We build and service control panels, and our customers want one timer that replaces the many single-range types we now stock.
We need a plug-in multifunction timer relay, 200,000 a year.

1. It plugs into the 11-pin round sockets already in the field: pins 2.36 mm in diameter and 10 mm long on a 19.05 mm circle, and a keyed 8 mm centre post up to 15 mm long. Supply is on pins 2 and 10, inputs on 5, 6 and 7, changeover contacts on 1-3-4 and 11-8-9.
2. It also fits a 45 +0.6 mm square panel cut-out behind a 48 x 48 mm bezel. Overall length is at most 90 mm, mass at most 110 g.
3. It takes our stocked accessories: the panel adapter (pawls on all four sides, 1.6 mm pitch), the clip-on front cover, and the socket's two retaining hooks, 45.7 mm behind the panel.
4. Times run from 0.1 s to at least 500 h, with six or more operating modes.
5. The time is set by hand, gloves on, at 5 to 30 mN m. Everything else is set with a small screwdriver, at 20 to 70 mN m, so that it is not moved by accident.
6. All settings can be read with the power off, and the figures round the knob are true on every range.
7. Two changeover contacts switch 5 A at 250 V AC. Inputs: start, gate, reset.
8. Supply is 100 to 240 V AC or 100 to 125 V DC, with at most 2 W of heat.
9. Ambient is -10 to 55 °C; the front is IP40.
10. It survives 70 N of push on bezel or knob, 70 N of pull on the housing, and 0.5 N m on the knob at its end stops.
11. Works cost is at most 9 euros, electronics included.

We assemble in house and buy from the usual trade: turned and pressed parts, die castings, mouldings, plating, printing, circuit boards and catalogue components.

## Design

**What the brief really fixes**

The socket, the cut-out and the accessories fix the outside. That leaves a sleeve under 45 mm square, with a 48 mm face that must carry a knob, the screwdriver settings and their readings. I size for 80 N and 0.6 N m, a little over the brief.

All eleven pins are taken: two for supply, three for inputs, six for contacts. There is no earth, so everything that can be touched in use must be plastic. An aluminium sleeve would also add about 20 g (4 x 43.4 x 52.3 x 1.4 mm at 1.55 g/cm3 more than plastic). On a 90 g timer that uses up the whole mass allowance.

**Figures that change without power**

A liquid crystal display goes blank with the power off. A fixed scale with a multiplier makes the user calculate. So the numerals themselves must move behind windows.

Four full scales (2.4, 6, 24 and 60) and four units, from seconds to days, cover 0.1 s to 60 x 24 = 1440 h. Tens of hours as the last unit would reach 600 h, but the user would have to multiply by ten. Seven numeral windows sit on a 12.6 mm radius over 250 degrees. A turning disc with four numerals per window would space them 12.6 x 10.4 degrees = 2.3 mm apart, less than the 3.3 mm window. Instead, one plate orbits without turning on three cranks of 2.5 mm throw. Each quarter turn shifts it 2.5 x 1.414 = 3.54 mm, so a two-by-two block of numerals serves each window.

The scale selector drives one crank through equal 18-tooth gears; two idle cranks keep the plate square. The unit selector turns a flat-faced wheel through an idler. The mode selector carries its own letters, in eight positions.

**A knob to look through**

An opaque knob would have to stay inside the windows, at about 21 mm. One of the 60 divisions (4.33 degrees) would then be 0.8 mm at the rim. A clear polycarbonate dial of 39 mm lies over the scale and gives 1.5 mm, which suits gloves. It still clears the nearest selector head by 1.3 mm.

The dial must not load the potentiometer. An acetal spindle runs in the deck of the front frame and in the face plate, and passes only torque to the 6 mm shaft. Its arm meets a block on the deck 5 degrees past each end of the 260 degree scale. At 0.6 N m the force is 600 / 8.1 = 74 N, on 3 x 1.6 mm: 15 MPa.

A push on the dial goes through the pointer's ring into the spindle, and from its flange into the deck. Ribs 3.6 mm deep stiffen the deck round the potentiometer.

**Selectors without bought switches**

Three catalogue rotary switches would take a noticeable share of 9 euros and would still need detents and gearing that suit the displays. Each selector is therefore one acetal moulding with a head, a star-shaped drum and a pinion or letter disc. A two-fingered wiper of gold-plated phosphor bronze bridges pads on the logic board.

The detent springs are part of the frame: tapered fingers 5.3 mm deep, about 17 mm from post to selector. The mode finger is 2.5 mm wide at the root and 1 mm at the end. The two lower ones are 2.8 and 1.2 mm, because a star of four points turns more easily than one of eight. They add no pieces.

**Boards and power**

A stack of crosswise boards would fit the 90 mm, but each level needs its own spacers and tall connectors, some carrying 5 A. I put the logic board across the front, a pin board across the rear, and the supply and relay boards lengthwise between them. Their inner faces are 31.4 mm apart, so their components are to share that space. The relay and the converter aren't in the model yet, so their fit is still to be laid out. Angled strips with 1 mm pins join them to the pin board.

A mains transformer cannot take the DC supply. A dropping resistor fails on heat: a coil of about 80 mA at 240 V would cost 19 W. A switching converter without isolation is chosen. I estimate 1.5 W in all.

**A sleeve closed by snaps**

Two half shells would put a seam through the bezel and two of the adapter's racks. A one-piece sleeve in flame-retardant PC-ABS keeps them whole. It slides on from behind and latches to the front frame and the base, with no outside screws.

The frame's four barbs engage by 0.45 mm over 5 mm each: 80 / 9 = 9 MPa. The base's four engage by about 0.46 mm over 9.4 mm: 80 / 17.3 = 5 MPa. The lengthwise boards end 0.3 mm short of the logic board, so board length does not stop either end from latching. Push and pull pass through the housing, not the solder.

**Processes at 200,000 a year**

This volume pays for moulds with slides, so racks, windows, bearings and springs come free with each shot. Draft is 0.5 degrees on the long walls. The base is glass-filled PBT, which stands soldering beside it. Gears and cranks are PA6 against acetal selectors. The eleven pins are cold-headed brass, nickel plated and staked; the wipers come from a progressive die. The face film is die-cut PET, 0.1 mm thick, and closes every window with one piece.

Bought parts are the potentiometer, relay, electronics, pin strips, headers with sockets, and two tapping screws.

**Order of assembly**

1. Stake the pins in the base. Solder on the pin board with its strips, then the supply and relay boards.
2. Stake the wipers to the selectors. Load lenses, spindle, guide cranks and selectors into the frame from the front, then the idler, the crank and unit wheels by their timing dots, and the numeral plate.
3. Heat-stake the face plate and apply the film.
4. Screw on the logic board, its potentiometer entering the spindle.
5. Press on pointer and dial; snap in the cap. Calibrate.
6. Plug the front onto the rear boards, slide on the case, test and label.

**Check against the brief**

1. Socket: drawn to the given sizes, with a 13.6 mm post. To be tested in a real socket before tooling, above all the pin circle. The tracks that bring each function to its pin number are still to be drawn.
2. Size: met, with bezel 48 mm, body 44.8 mm at its widest, length 81.6 mm. Mass: estimated at 90 g, to be weighed with the electronics.
3. Accessories: racks, notches and hook windows are provided; fit to be tested.
4. The selectors give eight mode positions and ranges from 0.1 s to 1440 h. The modes and times themselves are to be tested, since the firmware is still to be written.
5. Knob: the potentiometer's 10 mN m lies in the band; to be tested with the spindle. Selectors: not shown yet. I estimate 21 to 34 mN m for mode and 21 to 36 for the two lower ones, only 5% above the least allowed when they are well greased. The torque is to be tested, also after a spell in heat, and the fingers thickened if it falls short. With fingers like the mode selector's, the lower ones would have only 15 to 26 mN m. Theirs are at least 12% thicker, which gives 1.12^3 = 1.4 times the torque. The star's points lift the nose by 3.6 + 1.05 - 3.35 = 1.3 mm, with about 16 N: 6 x 16 x 14.6 / (5.3 x 2.7^2) = 36 MPa at the root, where PC-ABS yields at about 60 when cool. Near 80 °C it yields sooner and creeps, so the fingers' strength and preload must be worked out with hot data.
6. Reading with the power off: met, as all readings are mechanical. True figures: met in print, as the fourth unit is days; in tens of hours they would have to be multiplied by ten. The firmware, still to be written, must count that unit in days too. The mode letters sit 2.2 mm deep, because the numeral plate swings over them.
7. Contacts: to be tested. The thinnest part of a pin carries 5 / 1.33 = 3.8 A/mm2. Inputs: start, gate and reset have three pins, but their circuit has yet to be designed.
8. Supply and heat: 1.5 W estimated; to be tested.
9. IP40: met by geometry, as the widest play at the front is 0.2 mm against a 1 mm wire. Temperature: to be tested; about 80 °C inside leaves an 85 °C relay little margin, so a relay rated higher must be chosen or the heat cut.
10. Push on the bezel: met, as the base's barbs bear 5 MPa, far below the case's yield, which is about 60 when cool and lower, but still well above 5, when hot. Pull on the housing: met, as the case's lip bears on the base's shoulder all round, about 0.9 mm wide: 80 / 145 = 0.6 MPa. End stops: the block holds, with 15 MPa against the same yield, but the dial's grip on the spindle's flat is to be tested. Push on the knob: to be tested. I estimate 0.2 mm of sag, with 0.3 mm under the dial's rim, and the pointer's ring bears 80 / 17 = 5 MPa.
11. Not costed: parts and labour have to be priced against the 9 euros. Moulded detents and switches, snaps and the unisolated supply serve it.

The inputs are at mains potential, so a hand on the wiring of a start contact can get a shock: the side label warns of it, and the instructions call for covered contacts and cable rated for mains, and for work with the power off only. An isolating transformer would not make them safe to touch, as the socket puts pins 5 and 7 only 5.37 - 2.36 = 3.0 mm from contacts at mains, where 5.5 mm is needed. This stays open: the buyer must be asked whether the input wiring in the field is covered and rated for mains.

A trade-off I accept: a fusible resistor is the supply's only fuse. Not settled: a selector can be balanced near a point of its star, and a dry, rough four-position one may stay there. The star needs steeper points, or the firmware must keep the contacts at rest between settings.

The days and the warning are print, which the model that follows doesn't show.

design.py (build123d, millimetres) builds the pieces and their assembly, and ends with product, the parts list, where each made piece names the folder of its shop programs. Its other words: bodies: what moves as one, the first standing still; joins: how the copies of a body hold; joints: a tree, each at 0 in the pose drawn; stops: copies that meet at the end of a range; loops: pins that close a linkage; couples: gears, screws, belts and cables; followers: pushed along until they touch; order: each copy with the way it comes from, and how far; show: about six seconds of the product at work; stands: false if it is held, hung or bolted down; mounted: what a wall, door or bench holds; limbs: a latch, tab or flap that bends as part of its piece; yearly: how many are made in a year; spec: the ratings, loads, sizes and flows of such a product; tools: tool points with their payload; unit: two parts of one bought reducer or screw. Part 1 of 2:

FILE: design.py
"""Plug-in multifunction timer relay, 48 x 48, with an 11-pin plug.

Pieces are drawn as seen from the front: x right, y up, z toward the user, z = 0 on the panel.
"""
from math import acos, copysign, cos, degrees, pi, radians, sin, tan

from build123d import *


DRAFT = 0.5
PLAY = 0.2  # across a moulded running fit
FINE_PLAY = 0.1  # across the small axles and pins of the displays
LATCH_PLAY = 0.2  # behind a barb

# Case: IEC 61554 size 48, for a 45 mm cut-out
BEZEL, BEZEL_R = 48, 0.7
SEAM_Z, FRONT_Z = 3.6, 6
BODY, BODY_L, WALL = 44.8, 52.3, 1.4  # the sleeve narrows rearward by its draft
POCKET, POCKET_Z = 45, 1  # room for the frame
MOUTH, LIP_T = 39, 1  # rear lip round the base
NOTCH_X, NOTCH_W, NOTCH_L, NOTCH_DEPTH = 15, 7.2, 2, 0.6
RACK_W, RACK_PITCH, RACK_DEPTH, RACK_LAND, RACK_GROOVE = 15.2, 1.6, 0.5, 0.2, 3.2
TOP, LEFT, BOTTOM, RIGHT = SIDES = 0, 90, 180, 270
SHORT_RACK, LONG_RACK = (-17.8, 5), (-11.4, 10)  # z of the first tooth, teeth; all four are in step
RACKS = {TOP: SHORT_RACK, RIGHT: SHORT_RACK, LEFT: LONG_RACK, BOTTOM: LONG_RACK}
WINDOW_Z = -45.7  # front edge of the rear windows
LATCH_X, LATCH_W, LATCH_L, LATCH_Z = 6.7, 10, 3.4, WINDOW_Z - LATCH_PLAY
HOOK_MOUTH, HOOK_THROAT = (6.6, 4.8), (4.2, 3.8)
CATCH_W, BARB_Z, BARB = 5, 2.2, 0.6  # snap between frame and flange

# Face plate, and the clear film that glazes it
FACE_W, FACE_H, FACE_R = 46.4, 44.7, 0.2
FACE_Z, FILM_T = 5, 0.1
FACE_TOP = FRONT_Z - FILM_T
WINDOW_R, NUMERAL_SWEEP, NUMERALS = 12.6, 250, 7
NUMERAL_WINDOW, UNIT_WINDOW = (3.3, 2.6, 0.3), (4.8, 3.2, 0.8)  # width, height, corner
MODE_WINDOW, MODE_WINDOW_UP = (3.3, 2.8, 0.7), 4.2
SWEEP, DIVISIONS, MAJOR = 260, 60, 5
TICK_R, TICK_DEPTH, LONG_TICK, SHORT_TICK = 17.5, 0.15, (2.5, 0.5), (1.9, 0.3)
LAMPS, LAMP_W, LAMP_H = [(-14.9, 18), (-18.9, 14)], 4, 2
LAMP_COLLAR = 3
PEG_AT, PEG_D, PEG_HEAD_D, PEG_HEAD_H = (19.3, -9), 1.6, 2.6, 0.6  # four pegs, heat-staked behind the deck

# Dial
DIAL_D, DIAL_FRONT_D, DIAL_Z, DIAL_TOP = 39, 38, 6.3, 15
DIAL_WALL, DIAL_RIM, DIAL_EDGE, DIAL_RIBS, DIAL_RIB_H = 1.5, 1, 1, 150, 0.4
TRAVEL = SWEEP + 10  # the pointer passes both ends of the scale
GATE_RIB_R, GATE_RIB_ANGLE = 17.5, 8
HUB_D, HUB_RIBS, HUB_RIB_H = 10.3, 60, 0.15
CAP_D, CAP_T, CAP_RECESS = 10.4, 1.2, 11.4
LEG_W, LEG_T, LEG_SPAN, LEG_BARB, LEG_Z = 2.4, 0.8, 4.3, 0.4, 9.3  # the cap's two snap legs
POINTER_L, POINTER_W, POINTER_T = 16.4, 0.7, 0.8
POINTER_RING_D, POINTER_ROOT_W, POINTER_NECK = 9.4, 2.3, 9.4
SETTING = 88  # pointer, clockwise from the top

# Spindle: it carries the dial in deck and face plate, and passes only torque to the potentiometer
JOURNAL_D, JOURNAL_BORE, COLLAR_D, FLANGE_D = 8.8, 7.2, 10, 12.4
STOP_R, STOP_W, STOP_ANGLE = 6.6, 3, 40  # the block on the deck that the spindle's arm meets
STEM_D, STEM_FLAT, STEM_GRIP, SLIP = 8, 2.5, 0.015, 0.05  # interference of dial and pointer, and play round the shaft, a side
CRUSH, CRUSH_R, CRUSH_L, SOCKET_TOP = 0.1, 0.25, 4, 10.4  # ribs that grip the shaft: interference a side, radius, length

# Front frame
SKIRT, TRAY, DECK_Z, DECK_TOP = 44.7, 42.6, 1.1, 2.2
GEAR_ROOMS = [(-13.5, -4.5), (12, -13.5), (14, 12)]  # where the skirt opens toward three corners
WELL_W, WELL_L, RIB_T, RIB_L = 11, 14, 1, 33  # ribs round the potentiometer take a push on the dial
ROOT_R = 0.4  # where walls, ribs and bosses meet the deck
FINGER_L, FINGER_H, FINGER_ROOT, FINGER_END = 17, 5.3, 2.5, 1  # tapered detent finger, from post to selector
LOWER_ROOT, LOWER_END = 2.8, 1.2  # the two lower fingers are thicker, as a star of four points turns more easily
FINGER_TIP, FINGER_GAP, FINGER_FREE = 1.4, 0.3, 3  # it bends from this far off its post's axis
NOSE_R, NOSE_Y = 1.05, 3.35  # as moulded, from the selector's axis: the star holds it a few tenths further out, as preload
POST_D, SCREW_D, SCREW_L, SCREW_PILOT = 4.8, 2.2, 6.5, 1.8
DOWELS, DOWEL_POST_D, DOWEL_D = [(-11, 10.6), (17, 2)], 2.6, 1.6

# Selectors
SCALE_AT, UNIT_AT, MODE_AT = Vector(-17, -17), Vector(17, -17), Vector(16.5, 15.7)
RANGE_NOSE, MODE_NOSE = 90, -90  # the way to the detent
SELECTORS = [(SCALE_AT, RANGE_NOSE), (UNIT_AT, RANGE_NOSE), (MODE_AT, MODE_NOSE)]
RANGE_CLICKS, MODE_CLICKS = 4, 8
HEAD_D, HEAD_HOLE, SLOT_DEPTH = 4, 4.2, 0.6
CROSS_L, CROSS_W, CROSS_DEPTH, CROSS_ANGLE = 2.8, 0.8, 1.6, 23
STAR_R, VALLEY_R, DRUM_BORE, DRUM_HOLE, DRUM_Z = 3.6, 2.6, 3.2, 7.6, -4.6
SHOULDER_D, PILOT_D, LETTER_DISC_D = 5.2, 1.4, 11.2

# Displays: the numerals, units and mode letters are pad-printed, and not drawn
MODULE, PRESSURE_ANGLE, BACKLASH = 0.5, 20, 0.1
PINION_TEETH, IDLER_TEETH = 18, 15  # crank wheel and unit wheel have as many as the pinions
CRANK_WAY, WHEEL_WAY = 90, 176  # they lie that way from their pinions
GEAR_Z, GEAR_TOP, DISC_T = 2.35, 3.8, 0.8
IDLER_TOP, KEEPER_R, KEEPER_Z = 4.2, 3.4, 3.95  # a stub of the face plate keeps the idler down, so that the gate on its hub stands free
THROW, CRANK_ANGLE, CRANK_PIN_D = 2.5, 45, 1.8
GUIDES, GUIDE_D = [Vector(16, -3.2), Vector(-6, 15)], 7.4  # two idle cranks keep the numeral plate square
AXLE_D, AXLE_Z, AXLE_COLLAR_D, AXLE_BORE, BEARING_D = 2.6, -2.5, 4.4, 1.2, 4.8
MARK_D, MARK_DEPTH, MARK_WAY = 0.8, 0.2, 225  # timing dots: each wheel goes in with its dot toward one on the deck
GEAR_MARK_R, DISC_MARK_R, DECK_MARK_R = 3.25, 4.9, 6.1
NUMERAL_D, NUMERAL_Z, EAR_D = 34.6, 4, 4.2
UNIT_GAP_W, NUMERAL_FOOT, SWING_ROOM = 9, -10.6, 0.3

# Wiper: spring-hard phosphor bronze strip
WIPER_T, WIPER_W, WIPER_SPAN, TRACK_R = 0.08, 1.1, 4.6, 2.5
WIPER_HEEL, WIPER_CORNER, WIPER_ROOT = -3.3, 1, -1.6
WIPER_BEND_R, WIPER_SLOPE, WIPER_TIP = 0.5, 22, 0.4  # as it sits
WIPER_PRELOAD = 7  # degrees that the fingers are bent further
STUDS, STUD_D, STUD_HOLE = [(-2.35, -1.25), (-2.35, 1.25)], 0.8, 0.9
STUD_HEAD_D, STUD_HEAD_H = 1.4, 0.5

# Base and plug: IEC 60067 11-pin relay plug (B11A), on its 3/4 inch circle
PINS, PIN_CIRCLE, PIN_D, PIN_L = 11, 19.05, 2.36, 10
PIN_TIP_D, PIN_TIP_L = 1.4, 1.4
SPIGOT_D, BASE_Z, PLUG_Z = 8, -53, -66.6
KEY_W, KEY_H, KEY_L = 2.2, 1.2, 12
BASE, BASE_T, BASE_WALL, BASE_TOP = 40.9, 1.8, 1.5, -44
SPIGOT_BORE, SEAT_Z, SEAT_W, PIN_SINK = 5, -50.4, 4.4, 1.2
SHANK_D, STAKE_H, TAIL_D, TAIL_Z = 1.9, 0.4, 1.3, -45.8
ARM_X, ARM_WALL, ARM_SEAT, ARM_TOP = 16.4, 1.4, -43.8, -38
REST_X, REST_Y, REST_D = 15, 8, 2.4

# Boards and potentiometer
BOARD_T, BOARD_R, LOGIC, LOGIC_Z = 1.6, 0.5, 41.4, -7.6
LOGIC_TOP, PILOT_Z = LOGIC_Z + BOARD_T, LOGIC_Z + 0.3
PIN_BOARD_W, PIN_BOARD_Z, TAIL_HOLE = 36, -48.4, 1.6
SIDE_W, SIDE_Y = 37, 15.7  # lengthwise boards: width, and inner face from the axis
END_PLAY = 0.3  # between them and the logic board, so that each end of the case latches by itself
TAB_W, SUPPLY_TABS, RELAY_TABS = 2.4, (-5, 11), (-10.5, 7)
POT_W, POT_L, POT_H, POT_COLLAR_D, POT_COLLAR_H = 9.8, 12, 6.8, 6.8, 0.8  # 9 mm potentiometer, as RK09K and PTV09A
SHAFT_D, SHAFT_L, SHAFT_FLAT, SHAFT_FLAT_L = 6, 15, 1.5, 6  # 6 mm D shaft, its length from the board
POT_LEADS, LEAD_HOLE = [(x, -7) for x in (-2.5, 0, 2.5)], 1
POT_LUGS, LUG_HOLE = [(-4.4, 0), (4.4, 0)], 2.2

# Connectors between the boards: angled pin strips at the rear, angled headers in sockets at the front
STRIP_POLES, STRIP_PITCH, STRIP_PIN, STRIP_BODY, STRIP_RISE = 6, 5.08, 1, 2.5, 4.8
HEADER_POLES, HEADER_PITCH, HEADER_PIN, HEADER_RISE, HEADER_REACH = 3, 2, 0.5, 3, 5
SOCKET_W, SOCKET_H, SOCKET_DEPTH, HEADER_HOLE, TAIL_L = 2.4, 4.3, 3.9, 0.9, 2.6
STRIP_Y, HEADER_Y = 13.9, 13.5  # on the pin board, and on the lengthwise boards
POWER_X, INPUT_X, COIL_X = -7, 7, -10.2  # the three headers, as seen from the front

# Code labels
LABEL_T, LABEL_R, LABEL_W = 0.1, 0.6, 8
TOP_LABEL_L, TOP_LABEL_AT = 8.4, (-14.6, 17.9)
SIDE_LABEL_L, SIDE_LABEL_AT = 23, (-16.3, 40)


def polar(radius, angle):
    return Vector(radius, 0).rotate(Axis.Z, angle)


def meshed(angle, driver, way, teeth):
    """The angle of a wheel that lies that way from its driver, which stands at the given angle."""
    return way + 180 + (180 - (angle - way) * driver) / teeth


def row(poles, pitch, x, y):
    return [(x + (k - (poles - 1) / 2) * pitch, y) for k in range(poles)]


def header_row(x, y):
    return row(HEADER_POLES, HEADER_PITCH, x, y)


def strip_row(y):
    return row(STRIP_POLES, STRIP_PITCH, 0, y)


CRANK_AT = SCALE_AT + polar(MODULE * PINION_TEETH, CRANK_WAY)
CRANKS = [CRANK_AT, *GUIDES]
ORBIT = polar(THROW, CRANK_ANGLE)
IDLER_AT, WHEEL_AT = (UNIT_AT + polar(k * MODULE * (PINION_TEETH + IDLER_TEETH) / 2, WHEEL_WAY) for k in (1, 2))
IDLER_ANGLE = meshed(RANGE_NOSE, PINION_TEETH, WHEEL_WAY, IDLER_TEETH)
BEARINGS = [*CRANKS, WHEEL_AT]
FACE_HOLES = [(Vector(), JOURNAL_D + PLAY), *[(at, HEAD_HOLE) for at, _ in SELECTORS]]
INWARD = [Vector(-at.X / abs(at.X), -at.Y / abs(at.Y)) for at, _ in SELECTORS]
ROOTS = [at + (way.X * FINGER_L, way.Y * (NOSE_Y + FINGER_ROOT / 2)) for (at, _), way in zip(SELECTORS, INWARD)]
POSTS = ROOTS[1:]  # the two lower fingers share one
SOCKETS = [(x, side * (SIDE_Y - HEADER_RISE)) for x, side in ((POWER_X, 1), (INPUT_X, 1), (COIL_X, -1))]
REAR_ROW = strip_row(-PIN_BOARD_Z - BOARD_T - STRIP_RISE)
TAB_SLOTS = [Vector(x, -SIDE_Y - BOARD_T / 2) * side for tabs, side in ((RELAY_TABS, 1), (SUPPLY_TABS, -1)) for x in tabs]
PIN_PLACES = [polar(PIN_CIRCLE / 2, (k + 0.5) * 360 / PINS - 90) for k in range(PINS)]


def level(z):
    return Plane.XY.offset(z)


def wall(side):
    """An outer face of the case: x across, y back from the flange, z outward."""
    return Plane(Rot(Z=side) * Pos(0, BODY / 2) * Rot(X=-90 - DRAFT))


def ribbed(diameter, ribs, height):
    with BuildSketch() as outline:
        Polygon(*[polar(diameter / 2 - height * (k % 2), 180 * k / ribs) for k in range(2 * ribs)], align=None)
    return outline.sketch


def flatted(diameter, flat):
    with BuildSketch() as outline:
        Circle(diameter / 2)
        split(bisect_by=Plane.YZ.offset(-flat))
    return outline.sketch


def sector(radius, middle, angle):
    with BuildSketch() as outline:
        with BuildLine():
            arc = CenterArc((0, 0), radius, middle - angle / 2, angle)
            Polyline(arc @ 1, (0, 0), arc @ 0)
        make_face()
    return outline.sketch


def gear(teeth, angle=0):
    """Involute spur gear with a tooth at that angle."""
    pitch = MODULE * teeth / 2
    base, root, tip = pitch * cos(radians(PRESSURE_ANGLE)), pitch - 1.25 * MODULE, pitch + MODULE
    involute = lambda r: tan(acos(base / r)) - acos(base / r)
    half = lambda r: degrees((pi * MODULE - BACKLASH) / (4 * pitch) + involute(pitch) - involute(r))
    left, right = ([polar(r, side * half(r)) for r in (max(base, root), pitch, tip)] for side in (1, -1))
    with BuildSketch() as tooth:
        with BuildLine():
            ThreePointArc(*right)
            Line(right[-1], left[-1])
            ThreePointArc(*left[::-1])
            Polyline(left[0], left[0] * 0.8, right[0] * 0.8, right[0])
        make_face()
    with BuildSketch() as outline:
        Circle(root)
        with PolarLocations(0, teeth, angle):
            add(tooth.sketch)
    return outline.sketch


def star(points):
    with BuildSketch() as outline:
        with BuildLine():
            for k in range(points):
                for side in (-1, 1):
                    ThreePointArc(*[polar(VALLEY_R + (STAR_R - VALLEY_R) * t, (2 * k + side * t) * 180 / points) for t in (0, 0.5, 1)])
        make_face()
    return outline.sketch


def timing_dot(at, z):
    with BuildPart() as dot:
        with BuildSketch(level(z)), Locations(at):
            Circle(MARK_D / 2)
        extrude(amount=-MARK_DEPTH)
    return dot.part


def make_case():
    with BuildPart() as case:
        with BuildSketch(level(SEAM_Z)):
            RectangleRounded(BEZEL, BEZEL, BEZEL_R)
        extrude(amount=-SEAM_Z, taper=DRAFT)
        with BuildSketch():
            RectangleRounded(BODY, BODY, 1)
        extrude(amount=-BODY_L, taper=DRAFT)
        add(case_room(), mode=Mode.SUBTRACT)
        for side, (start, teeth) in RACKS.items():
            face = wall(side)
            # Saw teeth for the pawls of a panel adapter
            with BuildSketch(Plane(face.origin, face.y_dir, face.x_dir)):
                with Locations(*[(k * RACK_PITCH - start, 0) for k in range(teeth)]):
                    Polygon((RACK_LAND, 0), (RACK_PITCH - 0.05, -RACK_DEPTH), (RACK_PITCH, 0), (RACK_PITCH / 2, 1), align=None)
            extrude(amount=RACK_W / 2, both=True, mode=Mode.SUBTRACT)
            if side == BOTTOM:
                with BuildSketch(face), Locations((0, RACK_LAND - start)):
                    Rectangle(RACK_GROOVE, teeth * RACK_PITCH - RACK_LAND, align=(Align.CENTER, Align.MIN))
                extrude(amount=-RACK_DEPTH, mode=Mode.SUBTRACT)
            square = Plane(Rot(Z=side) * Rot(X=-90))
            if side in (LEFT, RIGHT):  # windows for the barbs of the base
                with BuildSketch(square.offset(BODY / 2)), Locations((0, LATCH_L / 2 - WINDOW_Z)), GridLocations(2 * LATCH_X, 0, 2, 1):
                    Rectangle(LATCH_W, LATCH_L)
                extrude(amount=-2 * WALL, mode=Mode.SUBTRACT)
            else:  # flared window for the hook of a socket
                for depth, size in ((0, HOOK_MOUTH), (WALL + 0.1, HOOK_THROAT)):
                    with BuildSketch(face.offset(-depth)), Locations((0, depth / 10 - WINDOW_Z)):
                        Rectangle(*size, align=(Align.CENTER, Align.MIN))
                loft(mode=Mode.SUBTRACT)
            # Notches for a clip-on cover
            with BuildSketch(square.offset(BEZEL / 2 - NOTCH_DEPTH)), GridLocations(2 * NOTCH_X, 0, 2, 1):
                Rectangle(NOTCH_W, 2 * NOTCH_L)
            extrude(amount=1, mode=Mode.SUBTRACT)
        # Ledges for the barbs of the frame, cored from behind
        with BuildSketch(), PolarLocations(BODY / 2, 4):
            Rectangle(BARB + 0.1, CATCH_W + 2 * PLAY, align=(Align.MIN, Align.CENTER))
        extrude(amount=BARB_Z + LATCH_PLAY, mode=Mode.SUBTRACT)
    return case.part


def case_room():
    with BuildPart() as room:
        with BuildSketch(level(POCKET_Z)):
            RectangleRounded(POCKET, POCKET, 0.4)
        extrude(amount=SEAM_Z - POCKET_Z)
        with BuildSketch(level(POCKET_Z)):
            RectangleRounded(BODY - 2 * WALL, BODY - 2 * WALL, 0.8)
        extrude(amount=LIP_T - BODY_L - POCKET_Z, taper=DRAFT)
        with BuildSketch(level(-BODY_L)):
            RectangleRounded(MOUTH, MOUTH, 2)
        extrude(amount=2 * LIP_T)
    return room.part


def make_front_frame():
    with BuildPart() as frame:
        with BuildSketch(level(SEAM_Z)):
            RectangleRounded(BEZEL, BEZEL, BEZEL_R)
        extrude(amount=FRONT_Z - SEAM_Z)
        fillet(frame.edges().group_by(Axis.Z)[-1], 0.3)
        with BuildSketch(level(DECK_Z)):
            RectangleRounded(SKIRT, SKIRT, 0.6)
        extrude(amount=SEAM_Z - DECK_Z)
        for side in SIDES:  # barbs
            with BuildSketch(Plane.XZ.rotated((0, 0, side))), Locations((SKIRT / 2, 0)):
                Polygon((0, DECK_Z), (BARB, BARB_Z - 0.3), (BARB, BARB_Z), (0, BARB_Z), align=None)
            extrude(amount=CATCH_W / 2, both=True)
        # Seat of the face plate, and the tray for the displays
        with BuildSketch(level(FACE_Z)):
            Rectangle(FACE_W + PLAY, FACE_H + PLAY)
        extrude(amount=FRONT_Z, mode=Mode.SUBTRACT)
        with BuildSketch(level(FACE_Z)):
            Rectangle(TRAY, TRAY)
            with Locations(*[Vector(corner) - way * BEZEL / 2 for corner, way in zip(GEAR_ROOMS, INWARD)]):
                Rectangle(BEZEL, BEZEL)
            Rectangle(FACE_H + PLAY, FACE_H + PLAY, mode=Mode.INTERSECT)
        extrude(amount=DECK_TOP - FACE_Z, taper=DRAFT, mode=Mode.SUBTRACT)
        floor = frame.edges().filter_by_position(Axis.Z, DECK_TOP - 0.01, DECK_TOP + 0.01)
        fillet(floor.sort_by(SortBy.LENGTH)[-4:], ROOT_R)
        with BuildSketch(level(SEAM_Z)), Locations(WHEEL_AT):
            Circle(LETTER_DISC_D / 2 + SWING_ROOM)
        extrude(amount=FACE_Z - SEAM_Z, mode=Mode.SUBTRACT)
        # Stop of the dial, and stud of the idler
        with BuildSketch(level(DECK_TOP)):
            add(sector(STOP_R + STOP_W, -90, STOP_ANGLE))
            Circle(STOP_R, mode=Mode.SUBTRACT)
        extrude(amount=GEAR_TOP - DECK_TOP)
        with BuildSketch(level(DECK_TOP)), Locations(IDLER_AT):
            Circle(AXLE_D / 2)
        extrude(amount=FACE_Z - DECK_TOP)
        # Ribs: two across the deck, two beside the potentiometer, and a tie to each post
        with BuildSketch(level(DECK_Z)):
            Rectangle(WELL_W + 2 * RIB_T, WELL_L + 2 * RIB_T)
            Rectangle(2 * RIB_T, 2 * POSTS[1].Y)
            with GridLocations(0, WELL_L + RIB_T, 1, 2):
                Rectangle(RIB_L, RIB_T)
        extrude(amount=AXLE_Z - DECK_Z, taper=DRAFT)
        with BuildSketch(level(DECK_Z)):
            Rectangle(WELL_W, WELL_L)
        extrude(amount=AXLE_Z - DECK_Z, taper=-DRAFT, mode=Mode.SUBTRACT)
        # Bearings of the wheels; screw posts and dowels for the logic board
        for places, diameter, end in ((BEARINGS, BEARING_D, AXLE_Z), (POSTS, POST_D, LOGIC_TOP), (DOWELS, DOWEL_POST_D, LOGIC_TOP)):
            with BuildSketch(level(DECK_Z)), Locations(*places):
                Circle(diameter / 2)
            extrude(amount=end - DECK_Z, taper=DRAFT)
        underside = frame.faces().filter_by_position(Axis.Z, DECK_Z - 0.01, DECK_Z + 0.01).sort_by(SortBy.AREA)
        fillet(underside.edges() - underside[-1].outer_wire().edges(), ROOT_R)
        # Holes for spindle, selectors, pegs and lenses, and the windows over the detent fingers
        reach = FINGER_L + FINGER_TIP
        with BuildSketch(level(DECK_TOP + ROOT_R)):
            with Locations(*[root - (way.X * reach / 2, way.Y * NOSE_R / 2) for root, way in zip(ROOTS, INWARD)]):
                RectangleRounded(reach + 2 * FINGER_GAP, FINGER_ROOT + NOSE_R + 2 * FINGER_GAP, 0.5)
            with Locations(POSTS[0]):  # the same gap beside the thicker roots
                RectangleRounded(FINGER_L, 2 * (LOWER_ROOT + FINGER_GAP) - FINGER_ROOT, 0.5)
            with Locations(*POSTS, WHEEL_AT):
                Circle(POST_D / 2 + 0.1, mode=Mode.SUBTRACT)
            Circle((JOURNAL_D + PLAY) / 2)
            with Locations(SCALE_AT, UNIT_AT, MODE_AT):
                Circle(DRUM_HOLE / 2)
            with PolarLocations(0, 4), Locations(PEG_AT):
                Circle((PEG_D + PLAY) / 2)
            with Locations(*LAMPS):
                SlotOverall(LAMP_W + PLAY, LAMP_H + PLAY)
        extrude(amount=DECK_Z - DECK_TOP - 2 * ROOT_R, mode=Mode.SUBTRACT)
        for at in (SCALE_AT, UNIT_AT, CRANK_AT, WHEEL_AT):
            add(timing_dot(at + polar(DECK_MARK_R, MARK_WAY), DECK_TOP), mode=Mode.SUBTRACT)
        # Detent fingers, rooted in the screw posts, and their noses
        for (at, _), way in zip(SELECTORS, INWARD):
            root, end = (LOWER_ROOT, LOWER_END) if way.Y > 0 else (FINGER_ROOT, FINGER_END)
            blade = [(-FINGER_TIP, 0), (FINGER_L, 0), (FINGER_L, root), (FINGER_L - POST_D / 4, root), (-FINGER_TIP, end)]
            with BuildSketch(level(DECK_Z)), Locations(at + (0, way.Y * NOSE_Y)):
                Polygon(*[(way.X * x, way.Y * y) for x, y in blade], align=None)
            extrude(amount=-FINGER_H, taper=DRAFT)
        with BuildSketch(level(DECK_Z)), Locations(*[at + polar(NOSE_Y, nose) for at, nose in SELECTORS]):
            Circle(NOSE_R)
        extrude(amount=-FINGER_H, taper=DRAFT)
        # Bores of the bearings and posts, and the dowels' ends
        with BuildSketch(level(DECK_TOP)), Locations(*BEARINGS):
            Circle((AXLE_D + FINE_PLAY) / 2)
        extrude(amount=AXLE_Z - DECK_TOP, taper=DRAFT, mode=Mode.SUBTRACT)
        with BuildSketch(level(LOGIC_TOP)), Locations(*POSTS):
            Circle(SCREW_PILOT / 2)
        extrude(amount=DECK_Z - LOGIC_TOP, taper=DRAFT, mode=Mode.SUBTRACT)
        with BuildSketch(level(LOGIC_TOP)), Locations(*DOWELS):
            Circle(DOWEL_D / 2)
        extrude(amount=-BOARD_T)
        chamfer(frame.edges().group_by(Axis.Z)[0], 0.3)
    return frame.part


def face_outline():
    with BuildSketch() as outline:
        RectangleRounded(FACE_W, FACE_H, FACE_R)
        for at, diameter in FACE_HOLES:
            with Locations(at):
                Circle(diameter / 2, mode=Mode.SUBTRACT)
    return outline.sketch


def make_face_film():
    """One smooth pane over ticks, windows and lamps, flush with the bezel."""
    with BuildPart() as film:
        with BuildSketch():
            add(face_outline())
        extrude(amount=FILM_T)
    return film.part


def make_face_plate(staked=True):
    with BuildPart() as plate:
        with BuildSketch(level(FACE_Z)):
            add(face_outline())
            with PolarLocations(WINDOW_R, NUMERALS, 90 - NUMERAL_SWEEP / 2, NUMERAL_SWEEP, rotate=False, endpoint=True):
                RectangleRounded(*NUMERAL_WINDOW, mode=Mode.SUBTRACT)
            with Locations((0, -WINDOW_R)):
                RectangleRounded(*UNIT_WINDOW, mode=Mode.SUBTRACT)
            with Locations(MODE_AT + (0, MODE_WINDOW_UP)):
                RectangleRounded(*MODE_WINDOW, mode=Mode.SUBTRACT)
            with Locations(*LAMPS):
                SlotOverall(LAMP_W + PLAY, LAMP_H + PLAY, mode=Mode.SUBTRACT)
        extrude(amount=FACE_TOP - FACE_Z)
        with BuildSketch(level(FACE_TOP)):  # ticks; the first interval is only halved
            for k in (0, MAJOR / 2, *range(MAJOR, DIVISIONS + 1)):
                with PolarLocations(TICK_R, 1, 90 + SWEEP / 2 - k * SWEEP / DIVISIONS):
                    Rectangle(*(SHORT_TICK if k % MAJOR else LONG_TICK), align=(Align.MAX, Align.CENTER))
        extrude(amount=-TICK_DEPTH, mode=Mode.SUBTRACT)
        with BuildSketch(level(FACE_Z)), Locations(IDLER_AT - (0, KEEPER_R)):
            Circle(PEG_D / 2)
        extrude(amount=KEEPER_Z - FACE_Z, taper=DRAFT)
        with BuildSketch(level(FACE_Z)), PolarLocations(0, 4), Locations(PEG_AT):
            Circle(PEG_D / 2)
        extrude(amount=DECK_Z - FACE_Z - PEG_HEAD_H * (1 if staked else (PEG_HEAD_D / PEG_D) ** 2), taper=DRAFT)
        if staked:
            with BuildSketch(level(DECK_Z)), PolarLocations(0, 4), Locations(PEG_AT):
                Circle(PEG_HEAD_D / 2)
            extrude(amount=-PEG_HEAD_H)
    return plate.part


def make_lens():
    with BuildPart() as lens:
        with BuildSketch(level(DECK_Z)):
            SlotOverall(LAMP_W, LAMP_H)
        extrude(amount=FACE_TOP - FINE_PLAY - DECK_Z)
        with BuildSketch(level(DECK_Z)):  # light guide down to the lamp
            SlotOverall(LAMP_W, LAMP_H)
        extrude(amount=DRUM_Z - DECK_Z, taper=2)
        with BuildSketch(level(DECK_TOP)):  # collar, shut in between deck and face plate
            RectangleRounded(LAMP_W, LAMP_COLLAR, 0.6)
        extrude(amount=FACE_Z - FINE_PLAY - DECK_TOP)
    return lens.part


def make_dial():
    inside = DIAL_TOP - DIAL_WALL
    bore, front_bore = (d / 2 - DIAL_RIB_H - DIAL_RIM for d in (DIAL_D, DIAL_FRONT_D))
    with BuildPart() as dial:
        for z, diameter in ((DIAL_Z, DIAL_D), (DIAL_TOP, DIAL_FRONT_D)):
            with BuildSketch(level(z)):
                add(ribbed(diameter, DIAL_RIBS, DIAL_RIB_H))
        loft(ruled=True)
        # Section of the cup: round front edge, and a collar behind the cap's recess
        with BuildSketch(Plane.XZ) as section:
            Polygon((0, DIAL_TOP), (0, inside - CAP_T), (CAP_RECESS / 2, inside - CAP_T), (CAP_RECESS / 2 + DIAL_WALL, inside), (front_bore, inside), (bore, DIAL_Z),
                    (DIAL_D / 2 + 0.05, DIAL_Z), (DIAL_FRONT_D / 2 + 0.05, DIAL_TOP), align=None)
            fillet(section.vertices().group_by(Axis.Y)[-2].sort_by(Axis.X)[-1], DIAL_EDGE / 2)
            fillet(section.vertices().group_by(Axis.Y)[-1].sort_by(Axis.X)[-1], DIAL_EDGE)
        revolve(mode=Mode.INTERSECT)
        with BuildSketch(level(DIAL_Z)):  # shallow rib behind the gate, opposite the pointer
            add(sector(bore + 0.2, 180, GATE_RIB_ANGLE))
            Circle(GATE_RIB_R, mode=Mode.SUBTRACT)
        extrude(amount=inside - DIAL_Z, taper=-DRAFT)
        for z, diameter in ((DIAL_Z + POINTER_T, HUB_D), (inside, HUB_D + 0.3)):
            with BuildSketch(level(z)):
                add(ribbed(diameter, HUB_RIBS, HUB_RIB_H))
        loft(ruled=True)
        with BuildSketch(level(DIAL_Z)):
            add(flatted(STEM_D, STEM_FLAT))
        extrude(amount=DIAL_TOP - DIAL_Z, taper=DRAFT, mode=Mode.SUBTRACT)
        with BuildSketch(level(DIAL_TOP)):
            Circle(CAP_RECESS / 2)
        extrude(amount=-CAP_T, mode=Mode.SUBTRACT)
    return dial.part


def make_spindle():
    """Its flange bears on the deck and its collar under the face plate; pointer and dial seat on the journal's end"""
    with BuildPart() as spindle:
        with BuildSketch(level(DECK_TOP)):  # flange and stop arm
            Circle(FLANGE_D / 2)
            add(sector(STOP_R + STOP_W, 0, 360 - TRAVEL - STOP_ANGLE))
        extrude(amount=GEAR_TOP - DECK_TOP)
        for diameter, start, end in ((JOURNAL_D, DECK_Z, DIAL_Z), (COLLAR_D, DECK_TOP, FACE_Z - PLAY)):
            with BuildSketch(level(start)):
                Circle(diameter / 2)
            extrude(amount=end - start)
        with BuildSketch(level(DIAL_Z)):
            add(flatted(STEM_D + 2 * STEM_GRIP, STEM_FLAT + STEM_GRIP))
        extrude(amount=DIAL_TOP - CAP_T - DIAL_Z, taper=DRAFT)
        chamfer(spindle.edges().group_by(Axis.Z)[-1], 0.3)
        with BuildSketch(level(DECK_Z)):
            Circle(JOURNAL_BORE / 2)
        extrude(amount=NUMERAL_Z - DECK_Z, taper=DRAFT, mode=Mode.SUBTRACT)
        with BuildSketch(level(SOCKET_TOP)):  # socket for a 6 mm D shaft
            add(flatted(SHAFT_D + 2 * SLIP, SHAFT_FLAT + SLIP))
        extrude(amount=NUMERAL_Z - SOCKET_TOP, taper=-DRAFT, mode=Mode.SUBTRACT)
        with BuildSketch(level(SOCKET_TOP)):  # crush ribs take out the backlash
            with Locations(polar(SHAFT_D / 2 + CRUSH_R - CRUSH, 40), (CRUSH - CRUSH_R - SHAFT_FLAT, SHAFT_D / 3)):
                Circle(CRUSH_R)
            mirror(about=Plane.XZ)
        extrude(amount=-CRUSH_L)
        with BuildSketch(level(SOCKET_TOP)):  # the cap's legs pass here, and catch under the socket's floor
            Rectangle(LEG_W + PLAY, LEG_SPAN + FINE_PLAY)
        extrude(amount=DIAL_TOP - SOCKET_TOP, taper=-DRAFT, mode=Mode.SUBTRACT)
    return spindle.part


def make_hub_cap():
    outer, root, catch = LEG_SPAN / 2, DIAL_TOP - CAP_T, SOCKET_TOP - LATCH_PLAY
    with BuildPart() as cap:
        with BuildSketch(level(DIAL_TOP)):
            Circle(CAP_D / 2)
        extrude(amount=-CAP_T)
        fillet(cap.edges().group_by(Axis.Z)[-1], 0.3)
        with BuildSketch(Plane.YZ):  # snap legs
            Polygon((outer - LEG_T - 0.1, root), (outer - LEG_T, LEG_Z), (outer - 0.1, LEG_Z), (outer + LEG_BARB, catch - 0.2), (outer + LEG_BARB, catch),
                    (outer, catch), (outer, root), align=None)
            mirror(about=Plane.YZ)
        extrude(amount=LEG_W / 2, both=True)
    return cap.part


def make_pointer():
    edge = [(STEM_D / 2 + 0.4, POINTER_ROOT_W / 2), (POINTER_NECK, POINTER_W / 2), (POINTER_L, POINTER_W / 2)]
    with BuildPart() as pointer:
        with BuildSketch(level(DIAL_Z)):
            Circle(POINTER_RING_D / 2)
            Polygon(*[(x, -y) for x, y in edge], *edge[::-1], align=None)
            add(flatted(STEM_D, STEM_FLAT), mode=Mode.SUBTRACT)
        extrude(amount=POINTER_T)
    return pointer.part


def selector(disc, clicks, cross_angle, staked):
    """Cross-slotted head, disc, star drum, pilot, and two studs for the wiper. It runs on head and pilot."""
    with BuildPart() as rotor:
        with BuildSketch(level(GEAR_Z)):
            add(disc)
        extrude(amount=GEAR_TOP - GEAR_Z)
        for diameter, top in ((SHOULDER_D, FACE_Z), (HEAD_D, FRONT_Z)):
            with BuildSketch(level(GEAR_TOP)):
                Circle(diameter / 2)
            extrude(amount=top - GEAR_TOP)
        with BuildSketch(level(GEAR_Z)):
            add(star(clicks))
        extrude(amount=DRUM_Z - GEAR_Z, taper=DRAFT)
        with BuildSketch(level(DRUM_Z)):
            Circle(DRUM_BORE / 2)
        extrude(amount=DECK_Z - DRUM_Z, taper=DRAFT, mode=Mode.SUBTRACT)
        with BuildSketch(level(DRUM_Z)), Locations((NOSE_Y + 0.2, 0)):  # lead-in for the nose, at the first click only
            Circle(NOSE_R + 0.3)
        extrude(amount=1.5, taper=15, mode=Mode.SUBTRACT)
        with BuildSketch(level(PILOT_Z)):
            Circle(PILOT_D / 2)
        extrude(amount=GEAR_TOP - PILOT_Z, taper=-DRAFT)
        chamfer(rotor.edges().group_by(Axis.Z)[0], 0.3)
        for turn in (0, 90):
            with BuildSketch(level(FRONT_Z)):
                Rectangle(CROSS_L, CROSS_W, cross_angle + turn)
            extrude(amount=-CROSS_DEPTH, taper=3, mode=Mode.SUBTRACT)
        with BuildSketch(level(FRONT_Z)):
            Rectangle(HEAD_HOLE, CROSS_W, cross_angle)
        extrude(amount=-SLOT_DEPTH, mode=Mode.SUBTRACT)
        stud_l = STUD_HEAD_H if staked else STUD_HEAD_H * (STUD_HEAD_D / STUD_D) ** 2
        with BuildSketch(level(DRUM_Z)), Locations(*STUDS):
            Circle(STUD_D / 2)
        extrude(amount=-WIPER_T - stud_l)
        if staked:
            with BuildSketch(level(DRUM_Z - WIPER_T)), Locations(*STUDS):
                Circle(STUD_HEAD_D / 2)
            extrude(amount=-STUD_HEAD_H)
    return rotor.part


def make_range_selector(staked=True):
    with BuildPart() as rotor:
        add(selector(gear(PINION_TEETH), RANGE_CLICKS, CROSS_ANGLE, staked))
        add(timing_dot(polar(GEAR_MARK_R, MARK_WAY - RANGE_NOSE), GEAR_TOP), mode=Mode.SUBTRACT)
    return rotor.part


def make_mode_selector(staked=True):
    return selector(Circle(LETTER_DISC_D / 2), MODE_CLICKS, 90 - MODE_NOSE, staked)


def wiper_leg():
    """The straight of a finger between its root bend and its contact bend."""
    slope = radians(WIPER_SLOPE)
    return (DRUM_Z - LOGIC_TOP - WIPER_T - (2 * WIPER_BEND_R + WIPER_T) * (1 - cos(slope))) / sin(slope)


def make_wiper():
    radius, z = WIPER_BEND_R + WIPER_T / 2, DRUM_Z - WIPER_T / 2
    with BuildPart() as wiper:
        with BuildSketch(Plane.XZ):
            with BuildLine():
                seat = Line((WIPER_HEEL, z), (WIPER_ROOT, z))
                root = JernArc(seat @ 1, seat % 1, radius, -WIPER_SLOPE)
                leg = PolarLine(root @ 1, wiper_leg(), -WIPER_SLOPE)
                contact = JernArc(leg @ 1, leg % 1, radius, 2 * WIPER_SLOPE)
                PolarLine(contact @ 1, WIPER_TIP, WIPER_SLOPE)
            trace(line_width=WIPER_T)
        extrude(amount=WIPER_SPAN / 2, both=True)
        chamfer(wiper.edges().filter_by(Axis.Z).group_by(Axis.X)[0], WIPER_CORNER)
        with BuildSketch():
            with Locations((WIPER_ROOT - 0.1, 0)):
                RectangleRounded(2 * STAR_R, WIPER_SPAN - 2 * WIPER_W, 0.1, align=(Align.MIN, Align.CENTER))
            with Locations(*STUDS):
                Circle(STUD_HOLE / 2)
        extrude(amount=LOGIC_Z, mode=Mode.SUBTRACT)
    return wiper.part


def on_axle(outline):
    """A wheel with a thrust collar and a long axle."""
    with BuildPart() as wheel:
        with BuildSketch(level(GEAR_Z)):
            add(outline)
        extrude(amount=NUMERAL_Z - GEAR_Z)
        with BuildSketch(level(DECK_TOP)):
            Circle(AXLE_COLLAR_D / 2)
        extrude(amount=GEAR_Z - DECK_TOP)
        with BuildSketch(level(DECK_TOP)):
            Circle(AXLE_D / 2)
        extrude(amount=AXLE_Z - DECK_TOP, taper=DRAFT)
        chamfer(wheel.edges().group_by(Axis.Z)[0], 0.3)
        with BuildSketch(level(NUMERAL_Z)):
            Circle(AXLE_BORE / 2)
        extrude(amount=DECK_TOP - NUMERAL_Z, mode=Mode.SUBTRACT)
    return wheel.part


def make_unit_wheel():
    with BuildPart() as wheel:
        add(on_axle(gear(PINION_TEETH, meshed(IDLER_ANGLE, IDLER_TEETH, WHEEL_WAY, PINION_TEETH))))
        with BuildSketch(level(NUMERAL_Z)):  # flat face for the four units, level with the numerals
            Circle(LETTER_DISC_D / 2)
            Circle(AXLE_BORE / 2, mode=Mode.SUBTRACT)
        extrude(amount=DISC_T)
        add(timing_dot(polar(DISC_MARK_R, MARK_WAY), NUMERAL_Z + DISC_T), mode=Mode.SUBTRACT)
    return wheel.part


def make_idler():
    with BuildPart() as idler:
        with BuildSketch(level(GEAR_Z)):
            add(gear(IDLER_TEETH))
        extrude(amount=GEAR_TOP - GEAR_Z)
        with BuildSketch(level(DECK_TOP)):
            Circle(AXLE_COLLAR_D / 2)
        extrude(amount=IDLER_TOP - DECK_TOP)
        Hole((AXLE_D + FINE_PLAY) / 2)
    return idler.part


def crank(outline):
    with BuildPart() as wheel:
        add(on_axle(outline))
        with BuildSketch(level(NUMERAL_Z)), Locations(ORBIT):
            Circle(CRANK_PIN_D / 2)
        extrude(amount=DISC_T)
    return wheel.part


def make_crank_wheel():
    with BuildPart() as wheel:
        add(crank(gear(PINION_TEETH, meshed(RANGE_NOSE, PINION_TEETH, CRANK_WAY, PINION_TEETH))))
        add(timing_dot(polar(GEAR_MARK_R, MARK_WAY), NUMERAL_Z), mode=Mode.SUBTRACT)
    return wheel.part


def make_guide_crank():
    return crank(Circle(GUIDE_D / 2))


def make_numeral_plate():
    """A horseshoe on three crank pins: it orbits without turning, clear of spindle and unit wheel."""
    with BuildPart() as plate:
        with BuildSketch(level(NUMERAL_Z)):
            Circle(NUMERAL_D / 2)
            split(bisect_by=Plane.ZX.offset(NUMERAL_FOOT))
            for at in CRANKS:
                SlotCenterPoint(at * 0.9, at, EAR_D)
            with Locations(*CRANKS):
                Circle((CRANK_PIN_D + FINE_PLAY) / 2, mode=Mode.SUBTRACT)
            for at, diameter in (((0, 0), COLLAR_D), (WHEEL_AT, LETTER_DISC_D)):
                with Locations(at):
                    Circle(diameter / 2 + THROW + SWING_ROOM, mode=Mode.SUBTRACT)
            Rectangle(UNIT_GAP_W, NUMERAL_D, align=(Align.CENTER, Align.MAX), mode=Mode.SUBTRACT)
        extrude(amount=DISC_T)
    return plate.part


def make_base():
    floor, shoulder, step = BASE_Z + BASE_T, LIP_T - BODY_L, MOUTH - 2 * PLAY
    inside = BASE - 2 * BASE_WALL
    with BuildPart() as base:
        for z in (shoulder, BASE_TOP):
            with BuildSketch(level(LATCH_Z)):
                RectangleRounded(BASE, BASE, 1.5)
            extrude(amount=z - LATCH_Z, taper=DRAFT)
        with BuildSketch(level(BASE_Z)):
            RectangleRounded(step, step, 2)
        extrude(amount=shoulder - BASE_Z)
        with BuildSketch(level(BASE_TOP)):
            RectangleRounded(inside, inside, 1.5)
        extrude(amount=floor - BASE_TOP, taper=DRAFT, mode=Mode.SUBTRACT)
        chamfer(base.edges().filter_by_position(Axis.Z, floor - 0.01, floor + 0.01), 1.2)
        for side in (1, -1):  # barbs
            with BuildSketch(Plane.XZ.offset(side * LATCH_X)):
                with Locations((BASE / 2, LATCH_Z)):
                    Polygon((-0.1, 0), (-0.1, 0.4 - LATCH_L), (BARB, -0.8), (BARB, 0), align=None)
                mirror(about=Plane.YZ)
            extrude(amount=LATCH_W / 2 - 0.3, both=True)
        # Arms with a seat for the end of each lengthwise board, and rests for the pin board
        arm_w = BASE / 2 - 0.1 - ARM_X
        with BuildSketch(level(floor)), GridLocations(2 * ARM_X + arm_w, 2 * SIDE_Y + BOARD_T + 0.6, 2, 2):
            Rectangle(arm_w, BOARD_T + 2 * ARM_WALL + 0.8)
        extrude(amount=ARM_TOP - floor, taper=DRAFT)
        with BuildSketch(level(ARM_SEAT)), PolarLocations(SIDE_Y, 2, 90):
            Rectangle(BASE / 2 - SIDE_Y, SIDE_W + 2 * PLAY, align=(Align.MIN, Align.CENTER))
        extrude(amount=ARM_TOP - ARM_SEAT + 1, taper=-DRAFT, mode=Mode.SUBTRACT)
        with BuildSketch(level(floor)), GridLocations(2 * REST_X, 2 * REST_Y, 2, 2):
            Circle(REST_D / 2)
        extrude(amount=PIN_BOARD_Z - floor, taper=2)
        # Hollow post, keyed between pins 1 and 11
        with BuildSketch(level(BASE_Z)):
            Circle(SPIGOT_D / 2)
        extrude(amount=PLUG_Z - BASE_Z, taper=DRAFT)
        fillet(base.edges().group_by(Axis.Z)[0], 0.7)
        with BuildSketch(level(BASE_Z)), Locations((0, -SPIGOT_D / 2)):
            RectangleRounded(KEY_W, 2 * KEY_H, 0.7)
        extrude(amount=-KEY_L, taper=DRAFT)
        with BuildSketch(level(floor)):
            Circle(SPIGOT_BORE / 2)
        extrude(amount=PLUG_Z + BASE_WALL - floor, taper=DRAFT, mode=Mode.SUBTRACT)
        # Pin seats
        with BuildSketch(level(floor)):
            Circle((PIN_CIRCLE + SEAT_W) / 2)
            Circle((PIN_CIRCLE - SEAT_W) / 2, mode=Mode.SUBTRACT)
        extrude(amount=SEAT_Z - floor)
        with Locations(*[Location((*tuple(at)[:2], BASE_Z), (180, 0, 0)) for at in PIN_PLACES]):
            CounterBoreHole(SHANK_D / 2, PIN_D / 2, PIN_SINK)
    return base.part


def pin_profile(staked):
    """Half section from tip to tail. The end of the shank is upset to the pin's diameter."""
    body, shank, tail, tip = PIN_D / 2, SHANK_D / 2, TAIL_D / 2, BASE_Z - PIN_L
    top = SEAT_Z + STAKE_H * (1 if staked else (body**2 - tail**2) / (shank**2 - tail**2))
    end = [(shank, SEAT_Z), (body, SEAT_Z), (body, top)] if staked else [(shank, top)]
    return [(0, tip), (PIN_TIP_D / 2, tip), (body, tip + PIN_TIP_L), (body, BASE_Z + PIN_SINK), (shank, BASE_Z + PIN_SINK), *end, (tail, top), (tail, TAIL_Z), (0, TAIL_Z)]


def make_pin(staked=True):
    with BuildPart() as pin:
        with BuildSketch(Plane.XZ):
            Polygon(*pin_profile(staked), align=None)
        revolve()
    return pin.part


def make_pin_board():
    with BuildPart() as board:
        with BuildSketch() as outline:
            Rectangle(PIN_BOARD_W, 2 * SIDE_Y)
            with GridLocations(PIN_BOARD_W, 2 * SIDE_Y, 2, 2):  # clears the arms of the base
                Rectangle(PIN_BOARD_W - 2 * ARM_X + 0.8, 2 * ARM_WALL + 1, mode=Mode.SUBTRACT)
            fillet(outline.vertices(), BOARD_R)
            with Locations(*PIN_PLACES, *strip_row(STRIP_Y), *strip_row(-STRIP_Y)):
                Circle(TAIL_HOLE / 2, mode=Mode.SUBTRACT)
        extrude(amount=BOARD_T)
    return board.part


def side_board(tabs, headers):
    """A lengthwise board: y runs back from the panel. It stands on the base, and two tabs key it in the logic board."""
    front = LOGIC_Z - END_PLAY
    with BuildPart() as board:
        with BuildSketch() as outline:
            with Locations((0, -front)):
                Rectangle(SIDE_W, front - ARM_SEAT, align=(Align.CENTER, Align.MIN))
            with Locations(*[(x, -LOGIC_Z) for x in tabs]):
                Rectangle(TAB_W, 2 * BOARD_T)
            fillet(outline.vertices(), BOARD_R)
            with Locations(*REAR_ROW):
                Circle(TAIL_HOLE / 2, mode=Mode.SUBTRACT)
            with Locations(*[at for x in headers for at in header_row(x, HEADER_Y)]):
                Circle(HEADER_HOLE / 2, mode=Mode.SUBTRACT)
        extrude(amount=BOARD_T)
    return board.part


def make_supply_board():
    return side_board(SUPPLY_TABS, [-POWER_X, -INPUT_X])


def make_relay_board():
    return side_board(RELAY_TABS, [COIL_X])


def make_logic_board():
    holes = [(POSTS, SCREW_D + 0.3), (DOWELS, DOWEL_D + 0.15), ([SCALE_AT, UNIT_AT, MODE_AT], PILOT_D + PLAY), (POT_LEADS, LEAD_HOLE), (POT_LUGS, LUG_HOLE),
             *[(header_row(*at), HEADER_HOLE) for at in SOCKETS]]
    with BuildPart() as board:
        with BuildSketch():
            RectangleRounded(LOGIC, LOGIC, 1)
            with Locations(*TAB_SLOTS):
                RectangleRounded(TAB_W + 2 * BOARD_R + PLAY, BOARD_T + PLAY, BOARD_R, mode=Mode.SUBTRACT)
            for places, diameter in holes:
                with Locations(*places):
                    Circle(diameter / 2, mode=Mode.SUBTRACT)
        extrude(amount=BOARD_T)
    return board.part


def make_potentiometer():
    with BuildPart() as pot:
        with BuildSketch(level(LOGIC_TOP)):
            RectangleRounded(POT_W, POT_L, 0.5)
        extrude(amount=POT_H)
        with BuildSketch(level(LOGIC_TOP + POT_H)):
            Circle(POT_COLLAR_D / 2)
        extrude(amount=POT_COLLAR_H)
        with BuildSketch(level(LOGIC_TOP + 1)), Locations(*POT_LEADS):
            Rectangle(0.8, 2, align=(Align.CENTER, Align.MIN))
        extrude(amount=-0.3)
        with BuildSketch(level(LOGIC_TOP + 1)):
            with Locations(*POT_LEADS):
                Rectangle(0.8, 0.3)
            with Locations(*POT_LUGS):
                Rectangle(0.5, 1.8)
        extrude(amount=-4.5)
    return pot.part

def make_potentiometer_shaft():
    with BuildPart() as shaft:
        with BuildSketch(level(LOGIC_TOP + POT_H + POT_COLLAR_H)):
            Circle(SHAFT_D / 2)
        extrude(amount=SHAFT_L - SHAFT_FLAT_L - POT_H - POT_COLLAR_H)
        with BuildSketch(level(LOGIC_TOP + SHAFT_L)):
            add(flatted(SHAFT_D, SHAFT_FLAT))
        extrude(amount=-SHAFT_FLAT_L)
        chamfer(shaft.edges().group_by(Axis.Z)[-1], 0.4)
    return shaft.part


def angled_pins(poles, pitch, pin, body, rise, reach):
    """Square pins that rise from a board through a plastic bar and turn toward +y."""
    with BuildPart() as strip:
        Box(poles * pitch, body, body, align=(Align.CENTER, Align.CENTER, Align.MIN))
        with Locations((0, -pin / 2, rise + pin / 2)), GridLocations(pitch, 0, poles, 1):
            Box(pin, pin, TAIL_L + rise + pin / 2, align=(Align.CENTER, Align.MIN, Align.MAX))
            Box(pin, reach + pin / 2, pin, align=(Align.CENTER, Align.MIN, Align.MAX))
    return strip.part


def make_pin_strip():
    return angled_pins(STRIP_POLES, STRIP_PITCH, STRIP_PIN, STRIP_BODY, STRIP_RISE, SIDE_Y - STRIP_Y + TAIL_L)


def make_header():
    return angled_pins(HEADER_POLES, HEADER_PITCH, HEADER_PIN, HEADER_PITCH, HEADER_RISE, HEADER_REACH)


def make_header_socket():
    with BuildPart() as socket:
        Box(HEADER_POLES * HEADER_PITCH, SOCKET_W, SOCKET_H, align=(Align.CENTER, Align.CENTER, Align.MAX))
        for z, length, mode in ((0, TAIL_L, Mode.ADD), (-SOCKET_H, SOCKET_DEPTH, Mode.SUBTRACT)):
            with BuildSketch(level(z)), Locations(*header_row(0, 0)):
                Rectangle(HEADER_PIN, HEADER_PIN)
            extrude(amount=length, mode=mode)
    return socket.part


def make_screw():
    """Tapping screw for plastics, without its thread and point"""
    with BuildPart() as screw:
        Cylinder(2.1, 1.8, align=(Align.CENTER, Align.CENTER, Align.MIN))
        fillet(screw.edges().group_by(Axis.Z)[-1], 0.6)
        with BuildSketch(level(0.7)), PolarLocations(0, 2, angular_range=180):
            Rectangle(2.2, 0.5)
        extrude(amount=2, mode=Mode.SUBTRACT)
        Cylinder(SCREW_D / 2, SCREW_L, align=(Align.CENTER, Align.CENTER, Align.MAX))
    return screw.part


def label(length):
    with BuildPart() as sticker:
        with BuildSketch():
            RectangleRounded(LABEL_W, length, LABEL_R)
        extrude(amount=LABEL_T)
    return sticker.part


def make_top_label():
    return label(TOP_LABEL_L)


def make_side_label():
    return label(SIDE_LABEL_L)


LYING = Location((0, 0, BEZEL / 2), (90, 0, 0))


def place(at=(0, 0), angle=0, z=0):
    return LYING * Pos(Vector(at) + (0, 0, z)) * Rot(Z=angle)


def point(at, z):
    return list(place(at, z=z).position)


def hinge(name, at, z, on="housing", **more):
    return {"name": name, "type": "hinge", "on": on, "moves": name, "at": point(at, z), "axis": [0, 1, 0], **more}


if __name__ == "__main__":
    range_selector, wiper, guide_crank, lens, pin, screw = make_range_selector(), make_wiper(), make_guide_crank(), make_lens(), make_pin(), make_screw()
    pin_strip, header, header_socket = make_pin_strip(), make_header(), make_header_socket()
    assembly = Compound(children=[
        place() * make_case(),  # Case-1
        place() * make_front_frame(),  # Front frame-1
        place() * make_face_plate(),  # Face plate-1
        place(z=FACE_TOP) * make_face_film(),  # Face film-1
        *[place(at) * lens for at in LAMPS],  # Lens
        place(angle=90 - SETTING) * make_spindle(),  # Spindle-1
        place(angle=90 - SETTING) * make_dial(),  # Dial-1
        place(angle=90 - SETTING) * make_hub_cap(),  # Hub cap-1
        place(angle=90 - SETTING) * make_pointer(),  # Pointer-1
        place(SCALE_AT, RANGE_NOSE) * range_selector,  # Range selector-1
        place(UNIT_AT, RANGE_NOSE) * range_selector,  # Range selector-2
        place(MODE_AT, MODE_NOSE) * make_mode_selector(),  # Mode selector-1
        *[place(at, nose) * wiper for at, nose in SELECTORS],  # Wiper
        place(IDLER_AT, IDLER_ANGLE) * make_idler(),  # Idler-1
        place(WHEEL_AT) * make_unit_wheel(),  # Unit wheel-1
        place(CRANK_AT) * make_crank_wheel(),  # Crank wheel-1
        *[place(at) * guide_crank for at in GUIDES],  # Guide crank
        place(ORBIT) * make_numeral_plate(),  # Numeral plate-1
        place(z=LOGIC_Z) * make_logic_board(),  # Logic board-1
        place() * make_potentiometer(),  # Potentiometer-1
        place(angle=90 - SETTING) * make_potentiometer_shaft(),  # Potentiometer shaft-1
        *[place(at, z=LOGIC_Z) * Rot(X=180) * screw for at in POSTS],  # Screw
        place((0, SIDE_Y + BOARD_T), 180) * Rot(X=-90) * make_supply_board(),  # Supply board-1
        place((0, -SIDE_Y - BOARD_T)) * Rot(X=-90) * make_relay_board(),  # Relay board-1
        place(z=PIN_BOARD_Z) * make_pin_board(),  # Pin board-1
        *[place(at, z=LOGIC_Z) * header_socket for at in SOCKETS],  # Header socket
        *[place((x, copysign(SIDE_Y, y)), TOP if y > 0 else BOTTOM, -HEADER_Y) * Rot(X=90) * header for x, y in SOCKETS],  # Header
        *[place(angle=side, z=PIN_BOARD_Z + BOARD_T) * Pos(Y=STRIP_Y) * pin_strip for side in (TOP, BOTTOM)],  # Pin strip
        place() * make_base(),  # Base-1
        *[place(at) * pin for at in PIN_PLACES],  # Pin
        place() * wall(TOP).location * Pos(TOP_LABEL_AT) * make_top_label(),  # Top label-1
        place() * wall(RIGHT).location * Pos(SIDE_LABEL_AT) * make_side_label(),  # Side label-1
    ])

FRONT, REAR, ABOVE, BELOW = [0, -1, 0], [0, 1, 0], [0, 0, 1], [0, 0, -1]
BEIGE, SLATE = "#d3cdbf plastic", "#565b69 plastic"
PIN_COPIES = [f"Pin-{k + 1}" for k in range(PINS)]
SOCKET_COPIES = [f"Header socket-{k + 1}" for k in range(len(SOCKETS))]
ROTORS = {"scale": "Range selector-1", "unit": "Range selector-2", "mode": "Mode selector-1"}
GUIDE_JOINTS = dict(zip(("right guide", "top guide"), GUIDES))
SOLDERED = {
    "Pin board-1": [*PIN_COPIES, "Pin strip-1", "Pin strip-2"], "Logic board-1": ["Potentiometer-1", *SOCKET_COPIES],
    "Supply board-1": ["Pin strip-1", "Header-1", "Header-2"], "Relay board-1": ["Pin strip-2", "Header-3"],
}
MADE = {
    "Case": ("PC-ABS V0", BEIGE), "Front frame": ("PC-ABS V0", BEIGE), "Face plate": ("PC-ABS V0", "#9fa08c plastic"), "Face film": ("PET", "clear"),
    "Lens": ("PC", "#7d746c translucent plastic"), "Dial": ("PC", "clear"), "Hub cap": ("acetal (POM)", "#bdbab0 plastic"), "Pointer": ("PA6", "#dc4f5c plastic"),
    "Spindle": ("acetal (POM)", BEIGE), "Range selector": ("acetal (POM)", BEIGE), "Mode selector": ("acetal (POM)", "black plastic"), "Wiper": ("phosphor bronze", "gold"),
    "Unit wheel": ("PA6", SLATE), "Idler": ("PA6", SLATE), "Crank wheel": ("PA6", SLATE), "Guide crank": ("PA6", SLATE), "Numeral plate": ("acetal (POM)", SLATE),
    "Logic board": ("FR4", "green plastic"), "Supply board": ("FR4", "green plastic"), "Relay board": ("FR4", "green plastic"), "Pin board": ("FR4", "green plastic"),
    "Base": ("PBT-GF30 V0", "black plastic"), "Pin": ("brass C260", "nickel"), "Top label": ("PET", "white plastic"), "Side label": ("PET", "white plastic"),
}
